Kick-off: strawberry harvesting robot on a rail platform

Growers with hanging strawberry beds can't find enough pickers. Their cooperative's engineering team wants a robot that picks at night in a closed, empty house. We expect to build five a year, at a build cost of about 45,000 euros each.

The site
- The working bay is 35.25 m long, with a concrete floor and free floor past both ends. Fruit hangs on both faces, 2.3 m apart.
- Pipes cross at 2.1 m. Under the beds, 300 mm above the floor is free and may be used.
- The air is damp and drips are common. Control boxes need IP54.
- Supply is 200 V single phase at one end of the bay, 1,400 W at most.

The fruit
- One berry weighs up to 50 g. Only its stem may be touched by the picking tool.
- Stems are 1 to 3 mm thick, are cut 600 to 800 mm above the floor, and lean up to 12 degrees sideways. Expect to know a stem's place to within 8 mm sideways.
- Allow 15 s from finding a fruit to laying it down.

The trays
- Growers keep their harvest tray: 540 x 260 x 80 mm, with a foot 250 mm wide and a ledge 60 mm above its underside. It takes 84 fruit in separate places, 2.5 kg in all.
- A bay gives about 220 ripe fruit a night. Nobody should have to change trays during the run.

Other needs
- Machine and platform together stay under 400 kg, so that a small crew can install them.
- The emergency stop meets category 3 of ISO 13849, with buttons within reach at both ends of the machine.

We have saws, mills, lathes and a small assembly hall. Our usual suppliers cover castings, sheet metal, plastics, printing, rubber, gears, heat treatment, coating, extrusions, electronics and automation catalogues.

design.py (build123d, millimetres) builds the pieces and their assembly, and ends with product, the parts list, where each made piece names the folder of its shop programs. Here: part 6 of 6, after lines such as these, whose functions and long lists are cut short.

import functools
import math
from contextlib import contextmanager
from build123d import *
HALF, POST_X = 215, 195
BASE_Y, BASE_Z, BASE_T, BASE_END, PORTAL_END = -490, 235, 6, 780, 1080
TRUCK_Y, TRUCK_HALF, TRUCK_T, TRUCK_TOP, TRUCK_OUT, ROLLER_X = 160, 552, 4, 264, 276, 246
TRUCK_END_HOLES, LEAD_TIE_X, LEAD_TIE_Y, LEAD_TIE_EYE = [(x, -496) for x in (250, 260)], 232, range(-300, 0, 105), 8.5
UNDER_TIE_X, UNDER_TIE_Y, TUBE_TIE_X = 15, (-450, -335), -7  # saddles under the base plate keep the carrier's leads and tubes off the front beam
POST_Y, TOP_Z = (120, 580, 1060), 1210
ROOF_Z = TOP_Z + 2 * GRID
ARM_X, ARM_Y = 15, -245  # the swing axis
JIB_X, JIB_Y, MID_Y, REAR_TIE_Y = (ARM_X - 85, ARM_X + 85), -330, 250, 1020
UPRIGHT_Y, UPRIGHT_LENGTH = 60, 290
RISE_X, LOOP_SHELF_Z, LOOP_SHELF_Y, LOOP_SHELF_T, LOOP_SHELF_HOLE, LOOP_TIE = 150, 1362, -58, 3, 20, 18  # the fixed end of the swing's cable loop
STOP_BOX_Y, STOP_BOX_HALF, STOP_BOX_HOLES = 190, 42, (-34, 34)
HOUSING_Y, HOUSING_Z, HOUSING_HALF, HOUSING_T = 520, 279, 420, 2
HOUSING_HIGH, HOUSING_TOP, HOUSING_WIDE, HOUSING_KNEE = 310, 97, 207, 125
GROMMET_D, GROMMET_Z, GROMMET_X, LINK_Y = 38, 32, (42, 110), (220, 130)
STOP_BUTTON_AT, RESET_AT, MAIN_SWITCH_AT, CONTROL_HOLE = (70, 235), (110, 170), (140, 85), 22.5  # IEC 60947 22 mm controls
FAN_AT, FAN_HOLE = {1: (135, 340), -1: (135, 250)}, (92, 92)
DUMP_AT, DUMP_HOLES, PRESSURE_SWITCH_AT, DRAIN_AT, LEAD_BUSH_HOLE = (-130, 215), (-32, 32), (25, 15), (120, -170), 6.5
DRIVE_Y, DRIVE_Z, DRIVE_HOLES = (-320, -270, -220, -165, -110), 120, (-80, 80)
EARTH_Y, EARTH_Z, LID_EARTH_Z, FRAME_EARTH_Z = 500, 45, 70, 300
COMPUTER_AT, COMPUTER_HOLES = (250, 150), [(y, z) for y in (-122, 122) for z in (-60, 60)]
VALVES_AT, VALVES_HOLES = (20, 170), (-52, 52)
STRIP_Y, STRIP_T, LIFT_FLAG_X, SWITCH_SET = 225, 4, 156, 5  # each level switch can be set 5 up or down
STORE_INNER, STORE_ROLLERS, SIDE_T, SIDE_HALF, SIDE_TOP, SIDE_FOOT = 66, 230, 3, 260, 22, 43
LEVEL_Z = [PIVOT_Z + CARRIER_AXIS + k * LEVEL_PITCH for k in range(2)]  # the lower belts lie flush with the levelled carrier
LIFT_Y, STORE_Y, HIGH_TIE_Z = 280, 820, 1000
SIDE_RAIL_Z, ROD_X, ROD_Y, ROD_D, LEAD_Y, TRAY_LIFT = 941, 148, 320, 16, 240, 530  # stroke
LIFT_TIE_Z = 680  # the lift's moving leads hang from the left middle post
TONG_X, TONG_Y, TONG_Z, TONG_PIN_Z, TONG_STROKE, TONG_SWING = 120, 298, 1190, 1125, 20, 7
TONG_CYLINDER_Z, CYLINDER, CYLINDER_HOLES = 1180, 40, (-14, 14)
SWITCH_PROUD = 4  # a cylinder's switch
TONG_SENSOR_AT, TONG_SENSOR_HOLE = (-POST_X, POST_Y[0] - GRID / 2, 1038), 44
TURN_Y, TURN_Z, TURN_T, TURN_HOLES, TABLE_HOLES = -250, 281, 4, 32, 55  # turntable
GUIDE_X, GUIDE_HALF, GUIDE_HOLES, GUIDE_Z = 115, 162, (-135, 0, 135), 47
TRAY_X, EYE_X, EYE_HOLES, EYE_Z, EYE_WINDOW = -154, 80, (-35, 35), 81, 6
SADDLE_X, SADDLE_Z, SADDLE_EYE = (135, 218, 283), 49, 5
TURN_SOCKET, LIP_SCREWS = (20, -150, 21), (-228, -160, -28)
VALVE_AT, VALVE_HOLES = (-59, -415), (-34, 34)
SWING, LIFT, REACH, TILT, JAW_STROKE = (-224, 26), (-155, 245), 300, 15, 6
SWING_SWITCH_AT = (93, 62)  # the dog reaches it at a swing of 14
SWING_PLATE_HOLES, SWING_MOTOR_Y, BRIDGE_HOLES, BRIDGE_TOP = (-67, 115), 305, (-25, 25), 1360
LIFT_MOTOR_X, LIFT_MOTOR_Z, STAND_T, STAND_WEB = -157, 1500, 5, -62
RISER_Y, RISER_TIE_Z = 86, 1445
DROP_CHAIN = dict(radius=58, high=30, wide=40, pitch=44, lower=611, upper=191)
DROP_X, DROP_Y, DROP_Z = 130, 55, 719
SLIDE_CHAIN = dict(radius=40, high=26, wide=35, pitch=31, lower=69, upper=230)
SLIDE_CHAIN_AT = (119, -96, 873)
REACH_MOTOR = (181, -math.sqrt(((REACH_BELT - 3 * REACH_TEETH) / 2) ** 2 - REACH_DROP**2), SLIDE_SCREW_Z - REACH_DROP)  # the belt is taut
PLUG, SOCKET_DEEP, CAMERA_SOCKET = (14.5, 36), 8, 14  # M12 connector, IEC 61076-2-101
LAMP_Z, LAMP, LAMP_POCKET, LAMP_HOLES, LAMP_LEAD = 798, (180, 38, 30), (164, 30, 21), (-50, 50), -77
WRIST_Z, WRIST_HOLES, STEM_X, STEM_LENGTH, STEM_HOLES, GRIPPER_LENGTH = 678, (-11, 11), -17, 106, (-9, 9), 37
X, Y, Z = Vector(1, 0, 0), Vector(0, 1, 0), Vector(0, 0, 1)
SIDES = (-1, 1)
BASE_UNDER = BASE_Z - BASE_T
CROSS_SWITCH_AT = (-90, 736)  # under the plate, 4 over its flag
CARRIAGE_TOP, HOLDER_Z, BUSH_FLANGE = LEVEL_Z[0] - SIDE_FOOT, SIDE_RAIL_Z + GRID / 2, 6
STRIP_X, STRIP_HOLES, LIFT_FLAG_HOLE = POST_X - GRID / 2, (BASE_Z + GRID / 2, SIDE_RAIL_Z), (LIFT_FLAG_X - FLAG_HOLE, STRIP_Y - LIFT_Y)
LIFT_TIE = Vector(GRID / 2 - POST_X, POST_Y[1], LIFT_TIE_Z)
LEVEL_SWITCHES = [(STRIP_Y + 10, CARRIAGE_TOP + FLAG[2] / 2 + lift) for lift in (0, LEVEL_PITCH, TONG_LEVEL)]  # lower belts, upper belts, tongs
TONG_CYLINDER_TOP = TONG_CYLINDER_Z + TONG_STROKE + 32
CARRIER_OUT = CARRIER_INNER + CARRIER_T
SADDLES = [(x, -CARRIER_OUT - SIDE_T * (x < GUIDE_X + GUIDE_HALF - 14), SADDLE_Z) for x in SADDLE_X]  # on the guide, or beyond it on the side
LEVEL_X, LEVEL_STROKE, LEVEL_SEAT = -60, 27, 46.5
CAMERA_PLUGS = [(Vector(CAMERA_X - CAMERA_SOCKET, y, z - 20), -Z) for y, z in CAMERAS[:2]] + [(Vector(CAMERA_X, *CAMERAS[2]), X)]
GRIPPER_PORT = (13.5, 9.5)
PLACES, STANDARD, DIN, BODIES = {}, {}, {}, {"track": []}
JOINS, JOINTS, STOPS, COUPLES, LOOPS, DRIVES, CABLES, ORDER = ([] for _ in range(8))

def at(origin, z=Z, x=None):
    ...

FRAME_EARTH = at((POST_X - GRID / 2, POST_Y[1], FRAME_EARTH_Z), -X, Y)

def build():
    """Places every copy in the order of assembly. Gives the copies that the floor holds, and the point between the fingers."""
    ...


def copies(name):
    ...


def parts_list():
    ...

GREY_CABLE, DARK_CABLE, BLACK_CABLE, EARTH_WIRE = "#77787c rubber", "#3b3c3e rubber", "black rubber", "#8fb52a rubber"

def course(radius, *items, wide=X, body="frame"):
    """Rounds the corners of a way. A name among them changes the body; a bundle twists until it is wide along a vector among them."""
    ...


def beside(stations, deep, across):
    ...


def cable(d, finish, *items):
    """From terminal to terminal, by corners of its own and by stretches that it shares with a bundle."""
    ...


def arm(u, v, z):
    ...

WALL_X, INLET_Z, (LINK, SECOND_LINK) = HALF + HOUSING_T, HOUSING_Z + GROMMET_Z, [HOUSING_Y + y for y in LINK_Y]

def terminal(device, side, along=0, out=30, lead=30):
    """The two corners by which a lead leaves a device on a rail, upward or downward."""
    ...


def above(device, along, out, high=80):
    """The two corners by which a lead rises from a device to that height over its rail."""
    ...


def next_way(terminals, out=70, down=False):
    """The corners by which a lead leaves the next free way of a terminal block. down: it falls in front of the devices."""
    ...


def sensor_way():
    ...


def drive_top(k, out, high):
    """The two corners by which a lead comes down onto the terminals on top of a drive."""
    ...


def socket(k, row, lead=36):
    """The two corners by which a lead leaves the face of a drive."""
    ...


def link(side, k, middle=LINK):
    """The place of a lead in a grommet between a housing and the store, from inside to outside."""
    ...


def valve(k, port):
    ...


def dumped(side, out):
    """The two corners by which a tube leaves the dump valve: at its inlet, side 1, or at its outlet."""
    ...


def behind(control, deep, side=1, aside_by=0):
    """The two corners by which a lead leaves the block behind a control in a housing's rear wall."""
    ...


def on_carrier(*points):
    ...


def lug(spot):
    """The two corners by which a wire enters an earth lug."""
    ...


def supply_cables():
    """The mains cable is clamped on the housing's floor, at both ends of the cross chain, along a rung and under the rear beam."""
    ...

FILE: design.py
def arm_cables():
    down, up = (DROP_X + s * DROP_CHAIN["radius"] for s in (1, -1))
    low, (fold, tow, mid), r = DROP_Z - DROP_CHAIN["radius"] + 3.5, SLIDE_CHAIN_AT, SLIDE_CHAIN["radius"]
    post = course(42, (POST_X, 83, 430), (POST_X, 83, 1125), X, (RISE_X, -17, 1180), X, (RISE_X, -17, 1250), (RISE_X, -17, LOOP_SHELF_Z + LOOP_TIE + 5))
    riser, lying = STAND_WEB - 18, LOOP_SHELF_Z + LOOP_SHELF_T + 15.5  # the free bow lies on the shelf, under the lift servo's sweep, and is long enough for the whole swing
    loop = course(42, (RISE_X, -17, 1390), (RISE_X, -17, 1445), (60, -17, 1445), (-10, -17, lying), Z, (ARM_X - 205, -17, lying), "swing", arm(-205, RISER_Y, lying), Y, arm(riser, RISER_Y, 1385), Y, arm(riser, RISER_Y, 1550),
                  Z, arm(-55, -55, 1550), arm(-20, -62, 1552))
    drop = course(57, "swing", arm(40, -30, 1550), Z, arm(down, DROP_Y, 1535), arm(down, DROP_Y, 1440), Y, arm(down, DROP_Y, 1370), arm(down, DROP_Y, low), "column", arm(up, DROP_Y, low), arm(up, DROP_Y, 924), wide=Z)
    slide = course(38, "column", arm(40, DROP_Y - 5, 952), arm(-100, 42, 952), arm(-158, 0, 948), arm(-158, tow, mid + r), Y, arm(-111, tow, mid + r), arm(fold + r - 6, tow, mid + r), "head", arm(fold + r - 6, tow, mid - r), arm(56, tow, mid - r), wide=Y)
    floor = course(30, (-120, LINK - 8, 288), (110, LINK - 40, 258), X, (110, 150, 252), (110, 45, 300), (POST_X - 30, 50, 345), wide=Y)
    inlet = HALF + GROMMET_X[0]
    starts = [(*socket(k, 0), (393, HOUSING_Y + DRIVE_Y[k] - 52, INLET_Z - 8 + 6 * k), (inlet + dx, 140, INLET_Z + dz), (inlet + dx, 20, INLET_Z + dz))
              for k, (dx, dz) in enumerate(((6, -5), (-6, -5), (0, 6)))]
    cable(10, GREY_CABLE, *starts[0], beside(post, -5.5, 10.5), (RISE_X + 10.5, -22.5, 1460), (RISE_X + 10.5, ARM_Y + SWING_MOTOR_Y, 1460), arm(38, SWING_MOTOR_Y, 1460))
    cable(10, GREY_CABLE, *starts[1], beside(post + loop[:-2], -5.5, -10.5), arm(-85, -100, 1580), arm(LIFT_MOTOR_X, -90, 1591), arm(LIFT_MOTOR_X, -38, 1591))
    cable(10, GREY_CABLE, *starts[2], beside(post + loop + drop, -5.5, 0), arm(150, 15, 958), arm(212, -10, 954), arm(200, REACH_MOTOR[1] - 4, 940), arm(139, REACH_MOTOR[1], 929.5))

    def to_head(d, start, deep, across, *end):
        cable(d, BLACK_CABLE, *start, beside(post + loop + drop, deep, across), beside(slide, deep - 4.5, across), *end)

    for k, ((mouth, out), across) in enumerate(zip(CAMERA_PLUGS, (-9.5, -3.2, 3.2))):
        port = [(-WALL_X - 40, HOUSING_Y - COMPUTER_AT[0] + 50 + 20 * k, HOUSING_Z + COMPUTER_AT[1] - 85 - d) for d in (0, 36)]
        plug = [arm(*(mouth + out * (PLUG[1] + d))) for d in (42, 0)]
        hang = [(arm(48, -80, 790), arm(48, -70, 643)), (arm(42, -70, 785), arm(42, 8, 745), arm(42, 18, 643)), (arm(54, -75, 790), arm(103, -25, 775))]
        to_head(5, (*port, (-WALL_X - 40, LINK - 30, INLET_Z), *link(-1, 14 + 2 * k), beside(floor, 0, across)), 7, across, *hang[k], *plug)
    for k, across in enumerate((-9, -4.5, 0, 4.5)):
        hang = (arm(52, -62 + 4 * k, 770), arm(48, -45 + 4 * k, 650), arm(30, -30 + 4 * k, 628))
        port = (STEM_X - STEM_LENGTH + 8, SIDES[k % 2] * GRIPPER_PORT[0], WRIST_Z + GRIPPER_PORT[1])
        ends = [(arm(13 - 16 * k, 0, 628), arm(13 - 16 * k, 0, WRIST_Z - 24)), (arm(-25, 1.6 * port[1], 634), arm(-42, port[1], port[2]), "gripper", arm(-80, *port[1:]), arm(*port))]
        to_head(4, (*valve(min(k, 2), k % 2), (-WALL_X - 36, LINK - 30, INLET_Z + 12), *link(-1, k), beside(floor, 5.2, across)), 1.8, across, *hang, *ends[k // 2])
    for k, (d, deep, end) in enumerate(((4, 7, (arm(44, LAMP_LEAD, LAMP_Z), arm(1, LAMP_LEAD, LAMP_Z), arm(3, -60, LAMP_Z))),
                                        (3, 1.8, (arm(56, -66, 770), arm(52, -48, 648), arm(25, -36, 624), arm(-30, -28, 632), arm(-50, -14, WRIST_Z - 16), "gripper", arm(-100, -9, WRIST_Z - 13), arm(-131, -9, WRIST_Z - 13))))):
        to_head(d, (*(sensor_way() if k else terminal("controller", -1, -55)), (inlet + 10 * k, 640, INLET_Z + 12), (inlet - 10 + 20 * k, 140, INLET_Z + 7), (inlet - 10 + 20 * k, 50, INLET_Z + 7), (POST_X + 9, 62, 365)), deep, 9, *end)


def carrier_cables():
    x, (first, last), tied = HALF + GROMMET_X[1], UNDER_TIE_Y, BASE_UNDER - LEAD_TIE_EYE
    hanging = course(22, (x - 40, 5, 295), *[(LEAD_TIE_X, y, TRUCK_TOP + LEAD_TIE_EYE) for y in (-60, -410)], (226, -505, 240), (175, -512, 190), (110, -512, 176), (45, -505, 195),
                     (UNDER_TIE_X, first - 20, tied), (UNDER_TIE_X, last + 15, tied), (0, TURN_Y, 217), "turntable", (0, TURN_Y, 290), wide=Z)
    cable(6, BLACK_CABLE, *terminal("trays", -1, 25), (280, 800, 300), (x + 20, 750, 292), (x + 11, 140, INLET_Z - 5), (x + 11, 50, INLET_Z - 5), beside(hanging, 0, 3.2), (20, -232, 312), (85, -215, 300), (105, -150, 292), "carrier", (100, -88, 300), (98, -88, 348))
    saddled = [(a + d, b - SADDLE_EYE, c) for a, b, c in SADDLES[::-1] for d in (14, -10)]
    guide_end = (GUIDE_X + GUIDE_HALF - 14, -CARRIER_OUT - 2 * SADDLE_EYE, SADDLE_Z)  # the sensor's lead bows over the guide's cut end
    cable(5, BLACK_CABLE, *sensor_way(), (x + 12, 700, 292), (x + 11, 140, INLET_Z + 4), (x + 11, 50, INLET_Z + 4), beside(hanging, 0, -2.6), (50, -290, 312), (110, -300, 318), "carrier", (135, -365, 335),
          *on_carrier((335, -118, 30), *saddled[:2], guide_end, *saddled[2:], (104, -136, 52), (104, -138, EYE_Z), (GUIDE_X + EYE_X - 58, -138, EYE_Z)))
    switch = [(LEVEL_X, TURN_Y - CYLINDER / 2 - SWITCH_PROUD - d, TURN_Z + TURN_T + 10) for d in (26, 0)]
    cable(3, BLACK_CABLE, *sensor_way(), (x - 12, 700, 292), (x - 12, 140, INLET_Z), (x - 12, 70, INLET_Z), beside(hanging, 4.4, 0), (-14, TURN_Y - 14, 315), (-25, TURN_Y - 50, 305), *switch)
    across = course(22, (HALF - 50, LINK - 25, 290), (160, 680, 244), (160, 420, 242), (128, 350, 242), (128, 200, 242), (140, -355, 242))
    cable(6, BLACK_CABLE, *terminal("trays", -1, 15), *link(1, 14), beside(across, 0, 6), *[tuple(Vector(PLUG[1] + d, TURN_Y, BASE_Z) + TURN_SOCKET) for d in (40, 0)])
    cable(4, BLACK_CABLE, *sensor_way(), *link(1, 0, SECOND_LINK), (155, 600, 250), (155, 420, 250), (120, 350, 247), (120, 200, 247), (120, TURN_Y, 250), (85, TURN_Y, 250))
    cable(4, BLACK_CABLE, *terminal("controller", -1, 45), *link(1, 0), beside(across[:-1], 0, 0), (100, -120, 240), (-88, -140, 240), (-88, -360, 250), (VALVE_AT[0], -360, 255), (VALVE_AT[0], VALVE_AT[1] + 28, 255))
    cable(4, BLACK_CABLE, *dumped(-1, 28), (-262, 610, 400), (-270, 690, INLET_Z), *link(-1, 4), (-150, 690, 242), (-98, 300, 242), (-95, -380, 242), (-95, -430, 262), (VALVE_AT[0] - 15, -430, 262))
    for k, z in enumerate((8, LEVEL_STROKE + 20)):
        x, z, lane = VALVE_AT[0] - 5 + 10 * k, TURN_Z + TURN_T + z, TUBE_TIE_X + 2 * SIDES[k]
        cable(4, BLACK_CABLE, (x, VALVE_AT[1] - 28, 262), (x, -506, 262), (x, -506, 218), (x, -420, 218), (lane, last - 20, tied), (lane, last + 15, tied),
              (TUBE_TIE_X, TURN_Y - 4 + 8 * k, 218), "turntable", (TUBE_TIE_X, TURN_Y - 4 + 8 * k, z), (LEVEL_X + 30, TURN_Y, z))


def store_cables():
    out = -STORE_INNER - SIDE_T - 71
    for k, z in enumerate(LEVEL_Z):
        y = STORE_Y + STORE_ROLLERS
        cable(5, DARK_CABLE, *terminal("trays", -1, -25 + 10 * k), *link(1, 1 + k), (100, 800 + 8 * k, 245), (out, 985 - 8 * k, 245), (out, 985 - 8 * k, z), (out, y - 18.5, z))
        top = z - SIDE_FOOT + 25
        cable(4, DARK_CABLE, *sensor_way(), *link(1, 3 + k), (100, 760 + 6 * k, 245), (-150, 760 + 6 * k, 245), (-150, 640 + 6 * k, 300), (-150, 640 + 6 * k, top), (-122, 625, top), (-122, POST_Y[1] + 10, top))
    y = LIFT_Y + STORE_ROLLERS
    tied = lambda x, over: [(x, 545, 300), (x, 545, 400), (x, LIFT_TIE.Y, 480), (x, LIFT_TIE.Y, LIFT_TIE_Z + over)]
    cable(5, DARK_CABLE, *terminal("trays", -1, -5), *link(1, 5), (100, 775, 245), (-166, 775, 245), *tied(-166, 40), (-166, 450, LIFT_TIE_Z + 40), (-160, 450, 320), "tray lift", (out, y, 320), (out, y, LEVEL_Z[0] - 18.5))
    top = CARRIAGE_TOP + 25
    cable(4, DARK_CABLE, *sensor_way(), *link(1, 1, SECOND_LINK), (100, 690, 252), (-160, 690, 252), *tied(-160, 34), (-160, 456, LIFT_TIE_Z + 34), (-154, 440, 320), "tray lift", (-118, 390, 320), (-118, 390, top), (-118, LIFT_Y + 10, top))
    for k, (y, z) in enumerate(LEVEL_SWITCHES):
        x, rise = STRIP_X - STRIP_T - 5, y + 24 + 5 * k
        cable(3, DARK_CABLE, *sensor_way(), *link(1, 2 + k, SECOND_LINK), (x, 620, 280 + 4 * k), (x + 2, rise, 280 + 4 * k), (x, rise, z), (x, y + 10, z))
    cable(6, DARK_CABLE, *terminal("trays", -1, 5), *link(1, 16), (100, 660, 245), (-80, 650, 245), (-90, 150, 245), (-100, 100, 315), (-ROD_X, 100, 315), (-ROD_X, 100, 287))
    cable(10, DARK_CABLE, *socket(4, 0), (378, 470, INLET_Z + 4), (290, LINK - 3, INLET_Z - 3), (70, LINK - 3, INLET_Z - 3), (70, 440, 266), (23, 440, 266))
    cable(4, DARK_CABLE, *sensor_way(), *link(1, 6), (100, 725, 244), *[(CROSS_SWITCH_AT[0] + x, CROSS_SWITCH_AT[1], z) for x, z in ((30, 252), (30, BASE_UNDER - 5), (10, BASE_UNDER - 5))])
    left = course(20, (100, 650, 243), (-60, 645, 243), (-70, 160, 243), (-110, 125, 330), (-168, 125, 380), Y, (-168, 125, 1280), wide=Y)
    cable(5, GREY_CABLE, *terminal("controller", -1, -11), *link(1, 7), beside(left, 0, 3), (-170, UPRIGHT_Y, 1340), (-162, UPRIGHT_Y, 1590), (14 - POST_X, UPRIGHT_Y, 1590))
    cable(4, GREY_CABLE, *sensor_way(), *link(1, 8), beside(left, 0, -3), (-140, 0, 1307), arm(-130, 170, 1307), *[arm(SWING_SWITCH_AT[0] + 8, y, 1307) for y in (170, SWING_SWITCH_AT[1] + 10)])
    x, y, z = TONG_SENSOR_AT
    cable(4, GREY_CABLE, *sensor_way(), *link(1, 6, SECOND_LINK), beside(left[:6], 5, 3), (-165, y - 6, 400), (-165, y - 6, 715), (x, y - 4, 800), (x, y - 2, z - 70), (x + 7, y - 8, z - 35), (x + 7, y - 8, z - 8))
    switch = [(0, TONG_Y + CYLINDER / 2 + SWITCH_PROUD + d, TONG_CYLINDER_TOP - 10) for d in (26, 0)]
    cable(3, BLACK_CABLE, *sensor_way(), *link(1, 7, SECOND_LINK), (100, 668, 254), (-168, 668, 254), (-168, 622, 330), (-168, 622, 1200), *switch)
    box = lambda side, end: [(side * (POST_X - 10), STOP_BOX_Y + end * (STOP_BOX_HALF + d), ROOF_Z + 15) for d in (0, 22)]
    cable(5, GREY_CABLE, *terminal("relay", -1, 6, 60), *link(1, 5, SECOND_LINK), beside(left, 0, -8), (-168, 117, ROOF_Z + 15), *box(-1, -1)[::-1])
    cable(5, GREY_CABLE, *box(-1, 1), (-120, MID_Y + 4, ROOF_Z + 3), (120, MID_Y + 4, ROOF_Z + 3), *box(1, 1)[::-1])
    for k, z in enumerate((TONG_CYLINDER_TOP - 8, TONG_CYLINDER_Z + 12)):
        cable(4, BLACK_CABLE, *valve(3, k), (-WALL_X - 36, LINK - 30, INLET_Z + 18), *link(-1, 5 + k), (-168, 612 + 5 * k, 330), (-168, 612 + 5 * k, 1190 + 5 * k), (60, 380, 1190 + 5 * k), (60, TONG_Y, z), (30, TONG_Y, z))


def power_cables():
    """Within the right housing."""
    for k in range(len(DRIVE_Y)):
        cable(3, EARTH_WIRE, *next_way("earth", 100), *drive_top(k, 106, 70 - 4 * k))
        cable(5, GREY_CABLE, *next_way("mains", 90), *drive_top(k, 93, 75 - 6 * k))
        cable(4, DARK_CABLE, *above("controller", -55 + 6 * k, 56, 110 + 4 * k), *drive_top(k, 80, 58 + 4 * k))
    for terminals, d, finish, ends in (("mains", 6, GREY_CABLE, (("breaker", 0, 46), ("first", -12, 58), ("second", -12, 58), ("supply", -22, 70))),
                                       ("earth", 3, EARTH_WIRE, (("supply", -22, 78),)),
                                       ("low", 5, GREY_CABLE, (("supply", 22, 70), ("fuses", 10, 62), ("first", 4, 58), ("relay", 6, 74), ("controller", 50, 56), ("trays", -25, 42)))):
        for end in ends:
            cable(d, finish, *next_way(terminals), *above(*end, 84)[::-1])
    cable(5, GREY_CABLE, *next_way("low"), *next_way("sensors")[::-1])
    cable(10, DARK_CABLE, terminal("sensors", -1)[0], terminal("controller", 1, DIN["sensors"][0].Y - DIN["controller"][0].Y)[0])
    cable(7, GREY_CABLE, *terminal("first", -1), *terminal("second", -1)[::-1])
    pairs = ((("supply", 10), ("fuses", -10)), (("relay", -6), ("first", 16)), (("relay", 6), ("second", 12)), (("relay", 0), ("trays", 20)),
             (("relay", 0), ("controller", 20)), (("second", 4), ("trays", 5)), (("controller", 35), ("trays", -10)))
    for k, (a, b) in enumerate(pairs):
        cable(4, GREY_CABLE, *above(*a, 9 + 5 * k), *above(*b, 9 + 5 * k)[::-1])
    for k, device in enumerate(("relay", "second")):  # both STO channels and the brakes' supply, looped from drive to drive
        cable(4, GREY_CABLE, *above(device, -4 + 8 * k, 62, 72 + 5 * k), (362, HOUSING_Y + DRIVE_Y[-1] + 20, 480 - 6 * k), *socket(len(DRIVE_Y) - 1, 2, 20)[::-1])
    for k in range(len(DRIVE_Y) - 1):
        cable(5, GREY_CABLE, *[(x, y - 4, z) for x, y, z in socket(k + 1, 2, 24)], *[(x, y + 4, z) for x, y, z in socket(k, 2, 24)[::-1]])


def housing_cables():
    relay_y = DIN["relay"][0].Y
    cable(4, GREY_CABLE, *behind(RESET_AT, 45), (345, 800, 500), (345, relay_y + 6, 500), *above("relay", 6, 66)[::-1])
    button = lambda side: behind(STOP_BUTTON_AT, 45, side)
    cable(5, GREY_CABLE, *button(1), (290, 780, 555), (290, relay_y, 555), terminal("relay", 1, 0, 73)[0])
    crossing = lambda k, place, middle=LINK: (*link(1, place, middle), (0, middle + 12 * k - 24, 325), *link(-1, place, middle)[::-1])
    cable(5, GREY_CABLE, *terminal("relay", -1), *crossing(0, 9), (-245, 790, 490), *button(-1)[::-1])
    cable(5, GREY_CABLE, *next_way("mains", down=True), (300, LINK, 325), *crossing(1, 10), (-250, 670, 343), (-315, 670, 343), (-315, 710, 343))
    cable(3, EARTH_WIRE, *next_way("earth", down=True), (290, SECOND_LINK, 320), *crossing(2, 10, SECOND_LINK), (-325, 670, 330), (-325, 710, 330))
    computer = lambda y: [(-WALL_X - 20, HOUSING_Y - COMPUTER_AT[0] + y, HOUSING_Z + COMPUTER_AT[1] - 85 - d) for d in (40, 0)]
    cable(5, GREY_CABLE, *next_way("low", down=True), *crossing(2, 11), (-237, 690, 300), *computer(0))
    cable(5, DARK_CABLE, *terminal("controller", -1, 15), *crossing(3, 12), (-237, 690, 294), *computer(20))
    cable(5, DARK_CABLE, *terminal("controller", -1, 25), *crossing(4, 13), (-229, 640, 380), (-229, 620, 449), (-229, HOUSING_Y - VALVES_AT[0] + 60, 449))
    cable(4, BLACK_CABLE, (-300, 715, 430), (-300, 697, 430), *dumped(1, 20)[::-1])
    cable(4, BLACK_CABLE, *dumped(-1, 12), (-229, 585, 462), (-229, HOUSING_Y - VALVES_AT[0] + 60, 462))
    coil = (-WALL_X - 70, HOUSING_Y - DUMP_AT[0], HOUSING_Z + DUMP_AT[1] + 10)
    cable(4, GREY_CABLE, *terminal("relay", -1, -6, 60), *crossing(1, 9, SECOND_LINK), (-310, 635, 380), (-310, *coil[1:]), coil)
    pressure = [(-WALL_X - PRESSURE_SWITCH_AT[0] - 10 - d, coil[1] - PRESSURE_SWITCH_AT[1], coil[2] + 36) for d in (64, 0)]
    cable(4, DARK_CABLE, *sensor_way(), *crossing(0, 8, SECOND_LINK), (-316, 628, 380), *pressure)
    drain = (-HALF - DRAIN_AT[0], HOUSING_Y - DRAIN_AT[1])
    cable(4, BLACK_CABLE, (drain[0] + 20, 715, 400), (drain[0], drain[1], 400), (*drain, HOUSING_Z - 15))
    fan = lambda side: [(side * (HALF + FAN_AT[side][0] - 30), HOUSING_Y + side * (FAN_AT[side][1] - FAN_HOLE[1] / 2 - d), HOUSING_Z + 38) for d in (25, 0)]
    cable(4, GREY_CABLE, *next_way("low", down=True), *fan(1))
    cable(4, GREY_CABLE, *next_way("low", down=True), *crossing(3, 11, SECOND_LINK), (-300, 600, 317), *fan(-1))


def earth_wires():
    wall = {side: lug(at((side * WALL_X, EARTH_Y, HOUSING_Z + EARTH_Z), X * side)) for side in SIDES}
    lid = {side: lug(at((side * (HALF + HOUSING_WIDE), HOUSING_Y, HOUSING_Z + LID_EARTH_Z), X * -side)) for side in SIDES}
    cable(3, EARTH_WIRE, *next_way("earth", down=True), (355, 620, 345), *behind(MAIN_SWITCH_AT, 55)[::-1])
    cable(3, EARTH_WIRE, *next_way("earth", down=True)[:2], (319, 484, 366), *wall[1])
    cable(3, EARTH_WIRE, *next_way("earth"), (340, 502, 500), (385, 620, 420), *lid[1])
    cable(3, EARTH_WIRE, *next_way("earth", down=True), (262, LINK - 20, 320), *link(1, 19), (160, 690, FRAME_EARTH_Z), *lug(FRAME_EARTH))
    cable(3, EARTH_WIRE, *next_way("earth", down=True), (262, LINK - 20, 312), *link(1, 17), (0, LINK + 36, 325), *link(-1, 7)[::-1], (-240, 600, 360), (-224, 520, 366), *wall[-1])
    cable(3, EARTH_WIRE, *wall[-1][::-1], (-230, 570, 385), (-385, 620, 420), *lid[-1])


def lay_cables():
    for lay in (power_cables, supply_cables, arm_cables, carrier_cables, store_cables, housing_cables, earth_wires):
        lay()


if __name__ == "__main__":
    anchored, fingertips = build()
    fingers = ("blade finger", "stopper finger")
    assembly = Compound(children=[
        *copies("Spring pin 6x36"),  # Spring pin 6x36
        *copies("Spring pin 8x24"),  # Spring pin 8x24
        *copies("Clinch nut"),  # Clinch nut
        *copies("Earth stud"),  # Earth stud
        *copies("Earth lug"),  # Earth lug
        *copies("Slot nut M6"),  # Slot nut M6
        *copies("Slot nut M5"),  # Slot nut M5
        *copies("Rung nut"),  # Rung nut
        *copies("Bearing inner ring"),  # Bearing inner ring
        *copies("Bearing outer ring"),  # Bearing outer ring
        *copies("M12 plug"),  # M12 plug
        *copies("Floor rail"),  # Floor rail
        *copies("Rail joiner"),  # Rail joiner
        *copies("Feed box"),  # Feed box
        *copies("Cable reel"),  # Cable reel
        *copies("Reel plate"),  # Reel plate
        *copies("Switch bracket"),  # Switch bracket
        *copies("Rail mark"),  # Rail mark
        *copies("Floor channel"),  # Floor channel
        *copies("Rivet nut"),  # Rivet nut
        *copies("Cord clamp"),  # Cord clamp
        *copies("Cable clip"),  # Cable clip
        *copies("Home flag"),  # Home flag
        *copies("End stop"),  # End stop
        *copies("Platform beam"),  # Platform beam
        *copies("Rung"),  # Rung
        *copies("Front bar"),  # Front bar
        *copies("Keeper rail"),  # Keeper rail
        *copies("Rear bar"),  # Rear bar
        *copies("Front plug"),  # Front plug
        *copies("Rear plug"),  # Rear plug
        *copies("Ribbed bracket"),  # Ribbed bracket
        *copies("Chain shelf"),  # Chain shelf
        *copies("Cross chain"),  # Cross chain
        *copies("Wheel hanger"),  # Wheel hanger
        *copies("Wheel plate"),  # Wheel plate
        *copies("Flange bearing"),  # Flange bearing
        *copies("Flange bearing collar"),  # Flange bearing collar
        *copies("Plain wheel"),  # Plain wheel
        *copies("Flanged wheel"),  # Flanged wheel
        *copies("Drive axle"),  # Drive axle
        *copies("Short axle"),  # Short axle
        *copies("Aisle gearmotor"),  # Aisle gearmotor
        *copies("Aisle output"),  # Aisle output
        *copies("Rack"),  # Rack
        *copies("Pinion"),  # Pinion
        *copies("Cross gearmotor"),  # Cross gearmotor
        *copies("Cross output"),  # Cross output
        *copies("Pinion guard"),  # Pinion guard
        *copies("Base plate"),  # Base plate
        *copies("Truck"),  # Truck
        *copies("Plain roller fork"),  # Plain roller fork
        *copies("Plain roller"),  # Plain roller
        *copies("Guide block"),  # Guide block
        *copies("Side roller stud"),  # Side roller stud
        *copies("Side roller"),  # Side roller
        *copies("Side roller washer"),  # Side roller washer
        *copies("Side roller nut"),  # Side roller nut
        *copies("Keeper hook"),  # Keeper hook
        *copies("Striker"),  # Striker
        *copies("Chain arm"),  # Chain arm
        *copies("Proximity switch"),  # Proximity switch
        *copies("Base rail"),  # Base rail
        *copies("Front post"),  # Front post
        *copies("Store post"),  # Store post
        *copies("Cross tie"),  # Cross tie
        *copies("Side rail"),  # Side rail
        *copies("Roof beam"),  # Roof beam
        *copies("Roof tie"),  # Roof tie
        *copies("Left tie"),  # Left tie
        *copies("Right tie"),  # Right tie
        *copies("Nose tie"),  # Nose tie
        *copies("Cantilever"),  # Cantilever
        *copies("Hood upright"),  # Hood upright
        *copies("Small cap"),  # Small cap
        *copies("Large cap"),  # Large cap
        *copies("Beam cap"),  # Beam cap
        *copies("Cable tie"),  # Cable tie
        *copies("Hood"),  # Hood
        *copies("Hood back"),  # Hood back
        *copies("Loop shelf"),  # Loop shelf
        *copies("Hood standoff"),  # Hood standoff
        *copies("Hood washer"),  # Hood washer
        *copies("Side pane"),  # Side pane
        *copies("Stop box"),  # Stop box
        *copies("Stop knob"),  # Stop knob
        *copies("Signal tower"),  # Signal tower
        *copies("Green tier"),  # Green tier
        *copies("Amber tier"),  # Amber tier
        *copies("Red tier"),  # Red tier
        *copies("Right housing"),  # Right housing
        *copies("Left housing"),  # Left housing
        *copies("Housing lid"),  # Housing lid
        *copies("Lid seal"),  # Lid seal
        *copies("Lid gasket"),  # Lid gasket
        *copies("Lid standoff"),  # Lid standoff
        *copies("Lid screw"),  # Lid screw
        *copies("Filter fan"),  # Filter fan
        *copies("Outlet filter"),  # Outlet filter
        *copies("Grommet"),  # Grommet
        *copies("Stop button"),  # Stop button
        *copies("Stop contacts"),  # Stop contacts
        *copies("Reset button"),  # Reset button
        *copies("Reset contacts"),  # Reset contacts
        *copies("Main switch handle"),  # Main switch handle
        *copies("Main switch"),  # Main switch
        *copies("Servo drive"),  # Servo drive
        *copies("Travel drive"),  # Travel drive
        *copies("DIN rail"),  # DIN rail
        *copies("Terminal rail"),  # Terminal rail
        *copies("Earth terminal"),  # Earth terminal
        *copies("Mains terminal"),  # Mains terminal
        *copies("Low-voltage terminal"),  # Low-voltage terminal
        *copies("Sensor terminal"),  # Sensor terminal
        *copies("Fuse block"),  # Fuse block
        *copies("Leakage breaker"),  # Leakage breaker
        *copies("Contactor"),  # Contactor
        *copies("Safety relay"),  # Safety relay
        *copies("Power supply"),  # Power supply
        *copies("Controller"),  # Controller
        *copies("Tray driver"),  # Tray driver
        *copies("Vision computer"),  # Vision computer
        *copies("Compressor"),  # Compressor
        *copies("Valve block"),  # Valve block
        *copies("Dump valve"),  # Dump valve
        *copies("Store drive roller"),  # Store drive roller
        *copies("Store idler"),  # Store idler
        *copies("Carrier drive roller"),  # Carrier drive roller
        *copies("Carrier idler"),  # Carrier idler
        *copies("Stub axle"),  # Stub axle
        *copies("Store belt"),  # Store belt
        *copies("Carrier belt"),  # Carrier belt
        *copies("Belt gearmotor"),  # Belt gearmotor
        *copies("Belt motor shaft"),  # Belt motor shaft
        *copies("Store motor side"),  # Store motor side
        *copies("Store plain side"),  # Store plain side
        *copies("Store guide"),  # Store guide
        *copies("Store spacer"),  # Store spacer
        *copies("Lower stop plate"),  # Lower stop plate
        *copies("Upper stop plate"),  # Upper stop plate
        *copies("Stop standoff"),  # Stop standoff
        *copies("Station sensor"),  # Station sensor
        *copies("Guide rod"),  # Guide rod
        *copies("Rod holder"),  # Rod holder
        *copies("Plain bush"),  # Plain bush
        *copies("Lift carriage"),  # Lift carriage
        *copies("Switch strip"),  # Switch strip
        *copies("Linear bush"),  # Linear bush
        *copies("Lead nut"),  # Lead nut
        *copies("Lead screw"),  # Lead screw
        *copies("Tray lift gearmotor"),  # Tray lift gearmotor
        *copies("Tray lift output"),  # Tray lift output
        *copies("Tong plate"),  # Tong plate
        *copies("Tong crank"),  # Tong crank
        *copies("Tong hub"),  # Tong hub
        *copies("Tong jaw"),  # Tong jaw
        *copies("Shoulder screw"),  # Shoulder screw
        *copies("Tong cylinder"),  # Tong cylinder
        *copies("Tong cylinder switch"),  # Tong cylinder switch
        *copies("Tong sensor"),  # Tong sensor
        *copies("Tong rod"),  # Tong rod
        *copies("Turntable base"),  # Turntable base
        *copies("Turntable"),  # Turntable
        *copies("Turntable cover"),  # Turntable cover
        *copies("Level valve"),  # Level valve
        *copies("Turn frame"),  # Turn frame
        *copies("Rest plate"),  # Rest plate
        *copies("Level cylinder"),  # Level cylinder
        *copies("Level cylinder switch"),  # Level cylinder switch
        *copies("Level rod"),  # Level rod
        *copies("Carrier plain side"),  # Carrier plain side
        *copies("Carrier motor side"),  # Carrier motor side
        *copies("Carrier rod"),  # Carrier rod
        *copies("Rod flange"),  # Rod flange
        *copies("Tray guide"),  # Tray guide
        *copies("Tray sensor"),  # Tray sensor
        *copies("Tie saddle"),  # Tie saddle
        *copies("Bundle saddle"),  # Bundle saddle
        *copies("Take-up washer"),  # Take-up washer
        *copies("Take-up plate"),  # Take-up plate
        *copies("Jack lug"),  # Jack lug
        *copies("Tray"),  # Tray
        *copies("Tray pad"),  # Tray pad
        *copies("Tray liner"),  # Tray liner
        *copies("Swing plate"),  # Swing plate
        *copies("Swing dog"),  # Swing dog
        *copies("Swing buffer"),  # Swing buffer

        *copies("Swing ring outer"),  # Swing ring outer
        *copies("Swing ring inner"),  # Swing ring inner
        *copies("Swing pulley"),  # Swing pulley
        *copies("Swing motor pulley"),  # Swing motor pulley
        *copies("Swing belt"),  # Swing belt
        *copies("Swing nip guard"),  # Swing nip guard
        *copies("Swing servo"),  # Swing servo
        *copies("Swing servo shaft"),  # Swing servo shaft
        *copies("Servo bridge"),  # Servo bridge
        *copies("Swing table"),  # Swing table
        *copies("Swing hub"),  # Swing hub
        *copies("Nut housing"),  # Nut housing
        *copies("Column"),  # Column
        *copies("Column key"),  # Column key
        *copies("Ball nut"),  # Ball nut
        *copies("Ball nut bearing"),  # Ball nut bearing
        *copies("Spline nut"),  # Spline nut
        *copies("Lift buffer"),  # Lift buffer
        *copies("Column cap"),  # Column cap
        *copies("Nut pulley"),  # Nut pulley
        *copies("Lift motor pulley"),  # Lift motor pulley
        *copies("Lift belt"),  # Lift belt
        *copies("Lift nip guard"),  # Lift nip guard
        *copies("Lift servo"),  # Lift servo
        *copies("Lift servo shaft"),  # Lift servo shaft
        *copies("Lift motor stand"),  # Lift motor stand
        *copies("Cable guard"),  # Cable guard
        *copies("Chain hanger"),  # Chain hanger
        *copies("Drop chain"),  # Drop chain
        *copies("Column flange"),  # Column flange
        *copies("Arm bracket"),  # Arm bracket
        *copies("Arm plate"),  # Arm plate
        *copies("Slide rail"),  # Slide rail
        *copies("Slide ends"),  # Slide ends
        *copies("Slide screw"),  # Slide screw
        *copies("Slide carriage"),  # Slide carriage
        *copies("Reach servo"),  # Reach servo
        *copies("Reach servo shaft"),  # Reach servo shaft
        *copies("Reach pulley"),  # Reach pulley
        *copies("Reach belt"),  # Reach belt
        *copies("Belt cover"),  # Belt cover
        *copies("Slide chain"),  # Slide chain
        *copies("Head plate"),  # Head plate
        *copies("Tow bracket"),  # Tow bracket
        *copies("Camera plate"),  # Camera plate
        *copies("Stereo camera"),  # Stereo camera
        *copies("Centre camera"),  # Centre camera
        *copies("Lamp case"),  # Lamp case
        *copies("Lead bush"),  # Lead bush
        *copies("Lamp board"),  # Lamp board
        *copies("Lamp gasket"),  # Lamp gasket
        *copies("Lamp window"),  # Lamp window
        *copies("Wrist actuator"),  # Wrist actuator
        *copies("Wrist shaft"),  # Wrist shaft
        *copies("Gripper stem"),  # Gripper stem
        *copies("Gripper"),  # Gripper
        *copies("Gripper jaw"),  # Gripper jaw
        *copies("Blade finger"),  # Blade finger
        *copies("Stopper finger"),  # Stopper finger
        *copies("Blade"),  # Blade
        *copies("Stopper"),  # Stopper
        *copies("Cushion"),  # Cushion
        *copies("Fruit sensor"),  # Fruit sensor
        *copies("Fruit"),  # Fruit
        *copies("Button screw M3x8"),  # Button screw M3x8
        *copies("Button screw M3x10"),  # Button screw M3x10
        *copies("Button screw M3x16"),  # Button screw M3x16
        *copies("Button screw M3x20"),  # Button screw M3x20
        *copies("Button screw M4x6"),  # Button screw M4x6
        *copies("Button screw M4x8"),  # Button screw M4x8
        *copies("Button screw M4x10"),  # Button screw M4x10
        *copies("Button screw M4x12"),  # Button screw M4x12
        *copies("Button screw M5x8"),  # Button screw M5x8
        *copies("Button screw M5x10"),  # Button screw M5x10
        *copies("Button screw M5x12"),  # Button screw M5x12
        *copies("Button screw M5x16"),  # Button screw M5x16
        *copies("Button screw M5x20"),  # Button screw M5x20
        *copies("Button screw M6x10"),  # Button screw M6x10
        *copies("Button screw M6x12"),  # Button screw M6x12
        *copies("Button screw M6x16"),  # Button screw M6x16
        *copies("Button screw M6x20"),  # Button screw M6x20
        *copies("Button screw M6x25"),  # Button screw M6x25
        *copies("Button screw M8x16"),  # Button screw M8x16
        *copies("Button screw M8x20"),  # Button screw M8x20
        *copies("Button screw M8x40"),  # Button screw M8x40
        *copies("Cap screw M2x6"),  # Cap screw M2x6
        *copies("Cap screw M2.5x8"),  # Cap screw M2.5x8
        *copies("Cap screw M3x8"),  # Cap screw M3x8
        *copies("Cap screw M3x10"),  # Cap screw M3x10
        *copies("Cap screw M3x12"),  # Cap screw M3x12
        *copies("Cap screw M3x16"),  # Cap screw M3x16
        *copies("Cap screw M3x35"),  # Cap screw M3x35
        *copies("Cap screw M4x8"),  # Cap screw M4x8
        *copies("Cap screw M4x12"),  # Cap screw M4x12
        *copies("Cap screw M4x14"),  # Cap screw M4x14
        *copies("Cap screw M4x16"),  # Cap screw M4x16
        *copies("Cap screw M4x20"),  # Cap screw M4x20
        *copies("Cap screw M4x25"),  # Cap screw M4x25
        *copies("Cap screw M4x30"),  # Cap screw M4x30
        *copies("Cap screw M4x35"),  # Cap screw M4x35
        *copies("Cap screw M4x45"),  # Cap screw M4x45
        *copies("Cap screw M4x50"),  # Cap screw M4x50
        *copies("Cap screw M5x10"),  # Cap screw M5x10
        *copies("Cap screw M5x12"),  # Cap screw M5x12
        *copies("Cap screw M5x16"),  # Cap screw M5x16
        *copies("Cap screw M5x20"),  # Cap screw M5x20
        *copies("Cap screw M5x25"),  # Cap screw M5x25
        *copies("Cap screw M5x30"),  # Cap screw M5x30
        *copies("Cap screw M5x60"),  # Cap screw M5x60
        *copies("Cap screw M6x10"),  # Cap screw M6x10
        *copies("Cap screw M6x12"),  # Cap screw M6x12
        *copies("Cap screw M6x16"),  # Cap screw M6x16
        *copies("Cap screw M6x20"),  # Cap screw M6x20
        *copies("Cap screw M6x25"),  # Cap screw M6x25
        *copies("Cap screw M6x30"),  # Cap screw M6x30
        *copies("Cap screw M6x35"),  # Cap screw M6x35
        *copies("Cap screw M6x45"),  # Cap screw M6x45
        *copies("Cap screw M6x80"),  # Cap screw M6x80
        *copies("Cap screw M8x25"),  # Cap screw M8x25
        *copies("Hexagon nut M3"),  # Hexagon nut M3
        *copies("Hexagon nut M4"),  # Hexagon nut M4
        *copies("Hexagon nut M6"),  # Hexagon nut M6
        *copies("Jack screw M6x70"),  # Jack screw M6x70
        *copies("Nylon-insert nut M5"),  # Nylon-insert nut M5
        *copies("Set screw M3x4"),  # Set screw M3x4
        *copies("Set screw M3x5"),  # Set screw M3x5
        *copies("Set screw M4x6"),  # Set screw M4x6
        *copies("Set screw M4x16"),  # Set screw M4x16
        *copies("Set screw M5x6"),  # Set screw M5x6
        *copies("Set screw M5x8"),  # Set screw M5x8
        *copies("Set screw M5x10"),  # Set screw M5x10
    ])
    product = {
        "name": "Strawberry harvesting robot on a rail platform",
        "yearly": 5,
        "pieces": parts_list(),
        "bodies": BODIES,
        "joins": JOINS,
        "joints": JOINTS,
        "stops": STOPS,
        "loops": LOOPS,
        "couples": COUPLES,
        "drives": DRIVES,
        # 200 V AC, 7 A: feed box with its own 30 mA breaker, trailing cable 3 x 2.5 mm2 with earth, reel and slip rings, lockable main switch, leakage breaker,
        #   mains terminal (10 of 14 ways), then the power supply and, through both contactors in series, five drives and the compressor.
        #   Earth: from the feed box to both rails; from the earth terminal (13 of 16 ways) to both housings with their lids, portal, platform, each drive, compressor and
        #   power supply; each mains motor by the earth core of its cable.
        #   Swing (100 W, 24 V brake), lift (200 W, 24 V brake) and reach servo (50 W): a servo drive each, one hybrid cable with 0.75 mm2 cores, encoder and brake pairs.
        #   Aisle (200 W) and cross motor (100 W): a travel drive each, hybrid cable; the aisle motor's encoder has its own, both through the cross chain.
        # 24 V DC, 20 A: power supply, fuse block, low-voltage terminal with the common 0 V. The eight branches, as draw / setting in A: controller with lamp and tower 0.9 / 2,
        #   sensor terminal 0.4 / 1, safety relay with contactors and STO 0.7 / 2, valves 0.3 / 1, fans 0.4 / 1, four brakes 1.4 / 3, vision computer with cameras 2.9 / 4,
        #   tray driver 7.1 / 10 with the tray lift at its peak and its brake lifted. That is 7 A standing and 14.1 A at most, 71% of the supply.
        #   Tray driver, 5 A and 8 A peak a channel: four belt motors (0.9 A), tray lift (3.5 A, 6.4 A peak, brake) and turntable (1.2 A), one hybrid lead each with
        #   0.75 mm2 cores and encoder pairs. It takes its moves from the controller by RS-485, one station at a time.
        #   Controller inputs, by the sensor terminal (17 of 22 ways): aisle, cross and swing home switches, three level switches of the tray lift, three station sensors, tray sensor,
        #   tong sensor, both ends of the tong cylinder and of the level cylinder, the dump valve's pressure switch, the turntable's absolute encoder and limit switches, and
        #   fruit sensor with the gripper's switches. Directly: the safety relay's signal contact, and ready, alarm and in-position of each drive.
        #   Each drive's lead also carries RS-485, by which the controller reads its position after every stop; swing, lift and reach have multi-turn absolute encoders.
        #   A tray rises to the tongs only with pressure on and the tongs seen open, and leaves the carrier only when that is seen level.
        #   The aisle axis takes its zero, corrects its count for slip and ends its travel at the marks on the rail.
        #   A tray's leading end trips the tray sensor or a station sensor, and the belt's encoder counts from there to each row or to the middle of the lift.
        #   Controller outputs: lamp board (0.25 A), signal tower, valve block, level valve, pulse lines of the drives.
        #   Vision computer: three camera cables with power, and Ethernet to the controller.
        #   Stop, category 3 of ISO 13849: four buttons in two channels to the safety relay. Two of its contacts each drop one contactor and one STO channel of all five drives;
        #   either contactor alone cuts the mains of drives and compressor, and the 24 V of brakes and tray motors. The other two drop the tray driver's enable, and the dump valve
        #   with the supply of the valve outputs: the brakes fall in and the air is let out. Only the reset button, with both mirror contacts shut, arms it again.
        # Air, 5 bar: compressor, dump valve, then valve block and level valve; 4 mm tubes to gripper, wrist, tongs and level cylinder. The drain leaves through the floor.
        #   Vented, fingers and tongs can be opened by hand; a tray's weight keeps the tongs shut.
        "cables": CABLES,
        "order": ORDER,
        "tools": [{"on": "Gripper-1", "at": fingertips, "payload_kg": 0.05}],
        "carries": [{"on": ["Tray-1"], "newtons": 25}],  # 84 fruit
        "stands": False,
        "mounted": anchored,
        "show": [
            {"move": {"aisle": 250, "cross": 120, "swing": -180, "lift": 180, **dict.fromkeys(fingers, JAW_STROKE)}, "seconds": 1.5},  # to the next fruit
            {"move": {"reach": 280, "tilt": TILT}, "seconds": 0.8},  # to its stem
            {"move": dict.fromkeys(fingers, 0), "seconds": 0.3},  # cut and hold
            {"move": {"reach": 0, "tilt": 0}, "seconds": 0.7},
            {"move": {"swing": 0, "lift": 0, "tray lift": 80}, "seconds": 1.4},
            {"move": {"reach": 120, "lift": -125, "tray lift": 130}, "seconds": 0.9},  # over the tray
            {"move": dict.fromkeys(fingers, JAW_STROKE), "seconds": 0.5},  # let go
        ],
        "spec": {"grams": 330000, "volts": 200, "watts": 1400},
    }
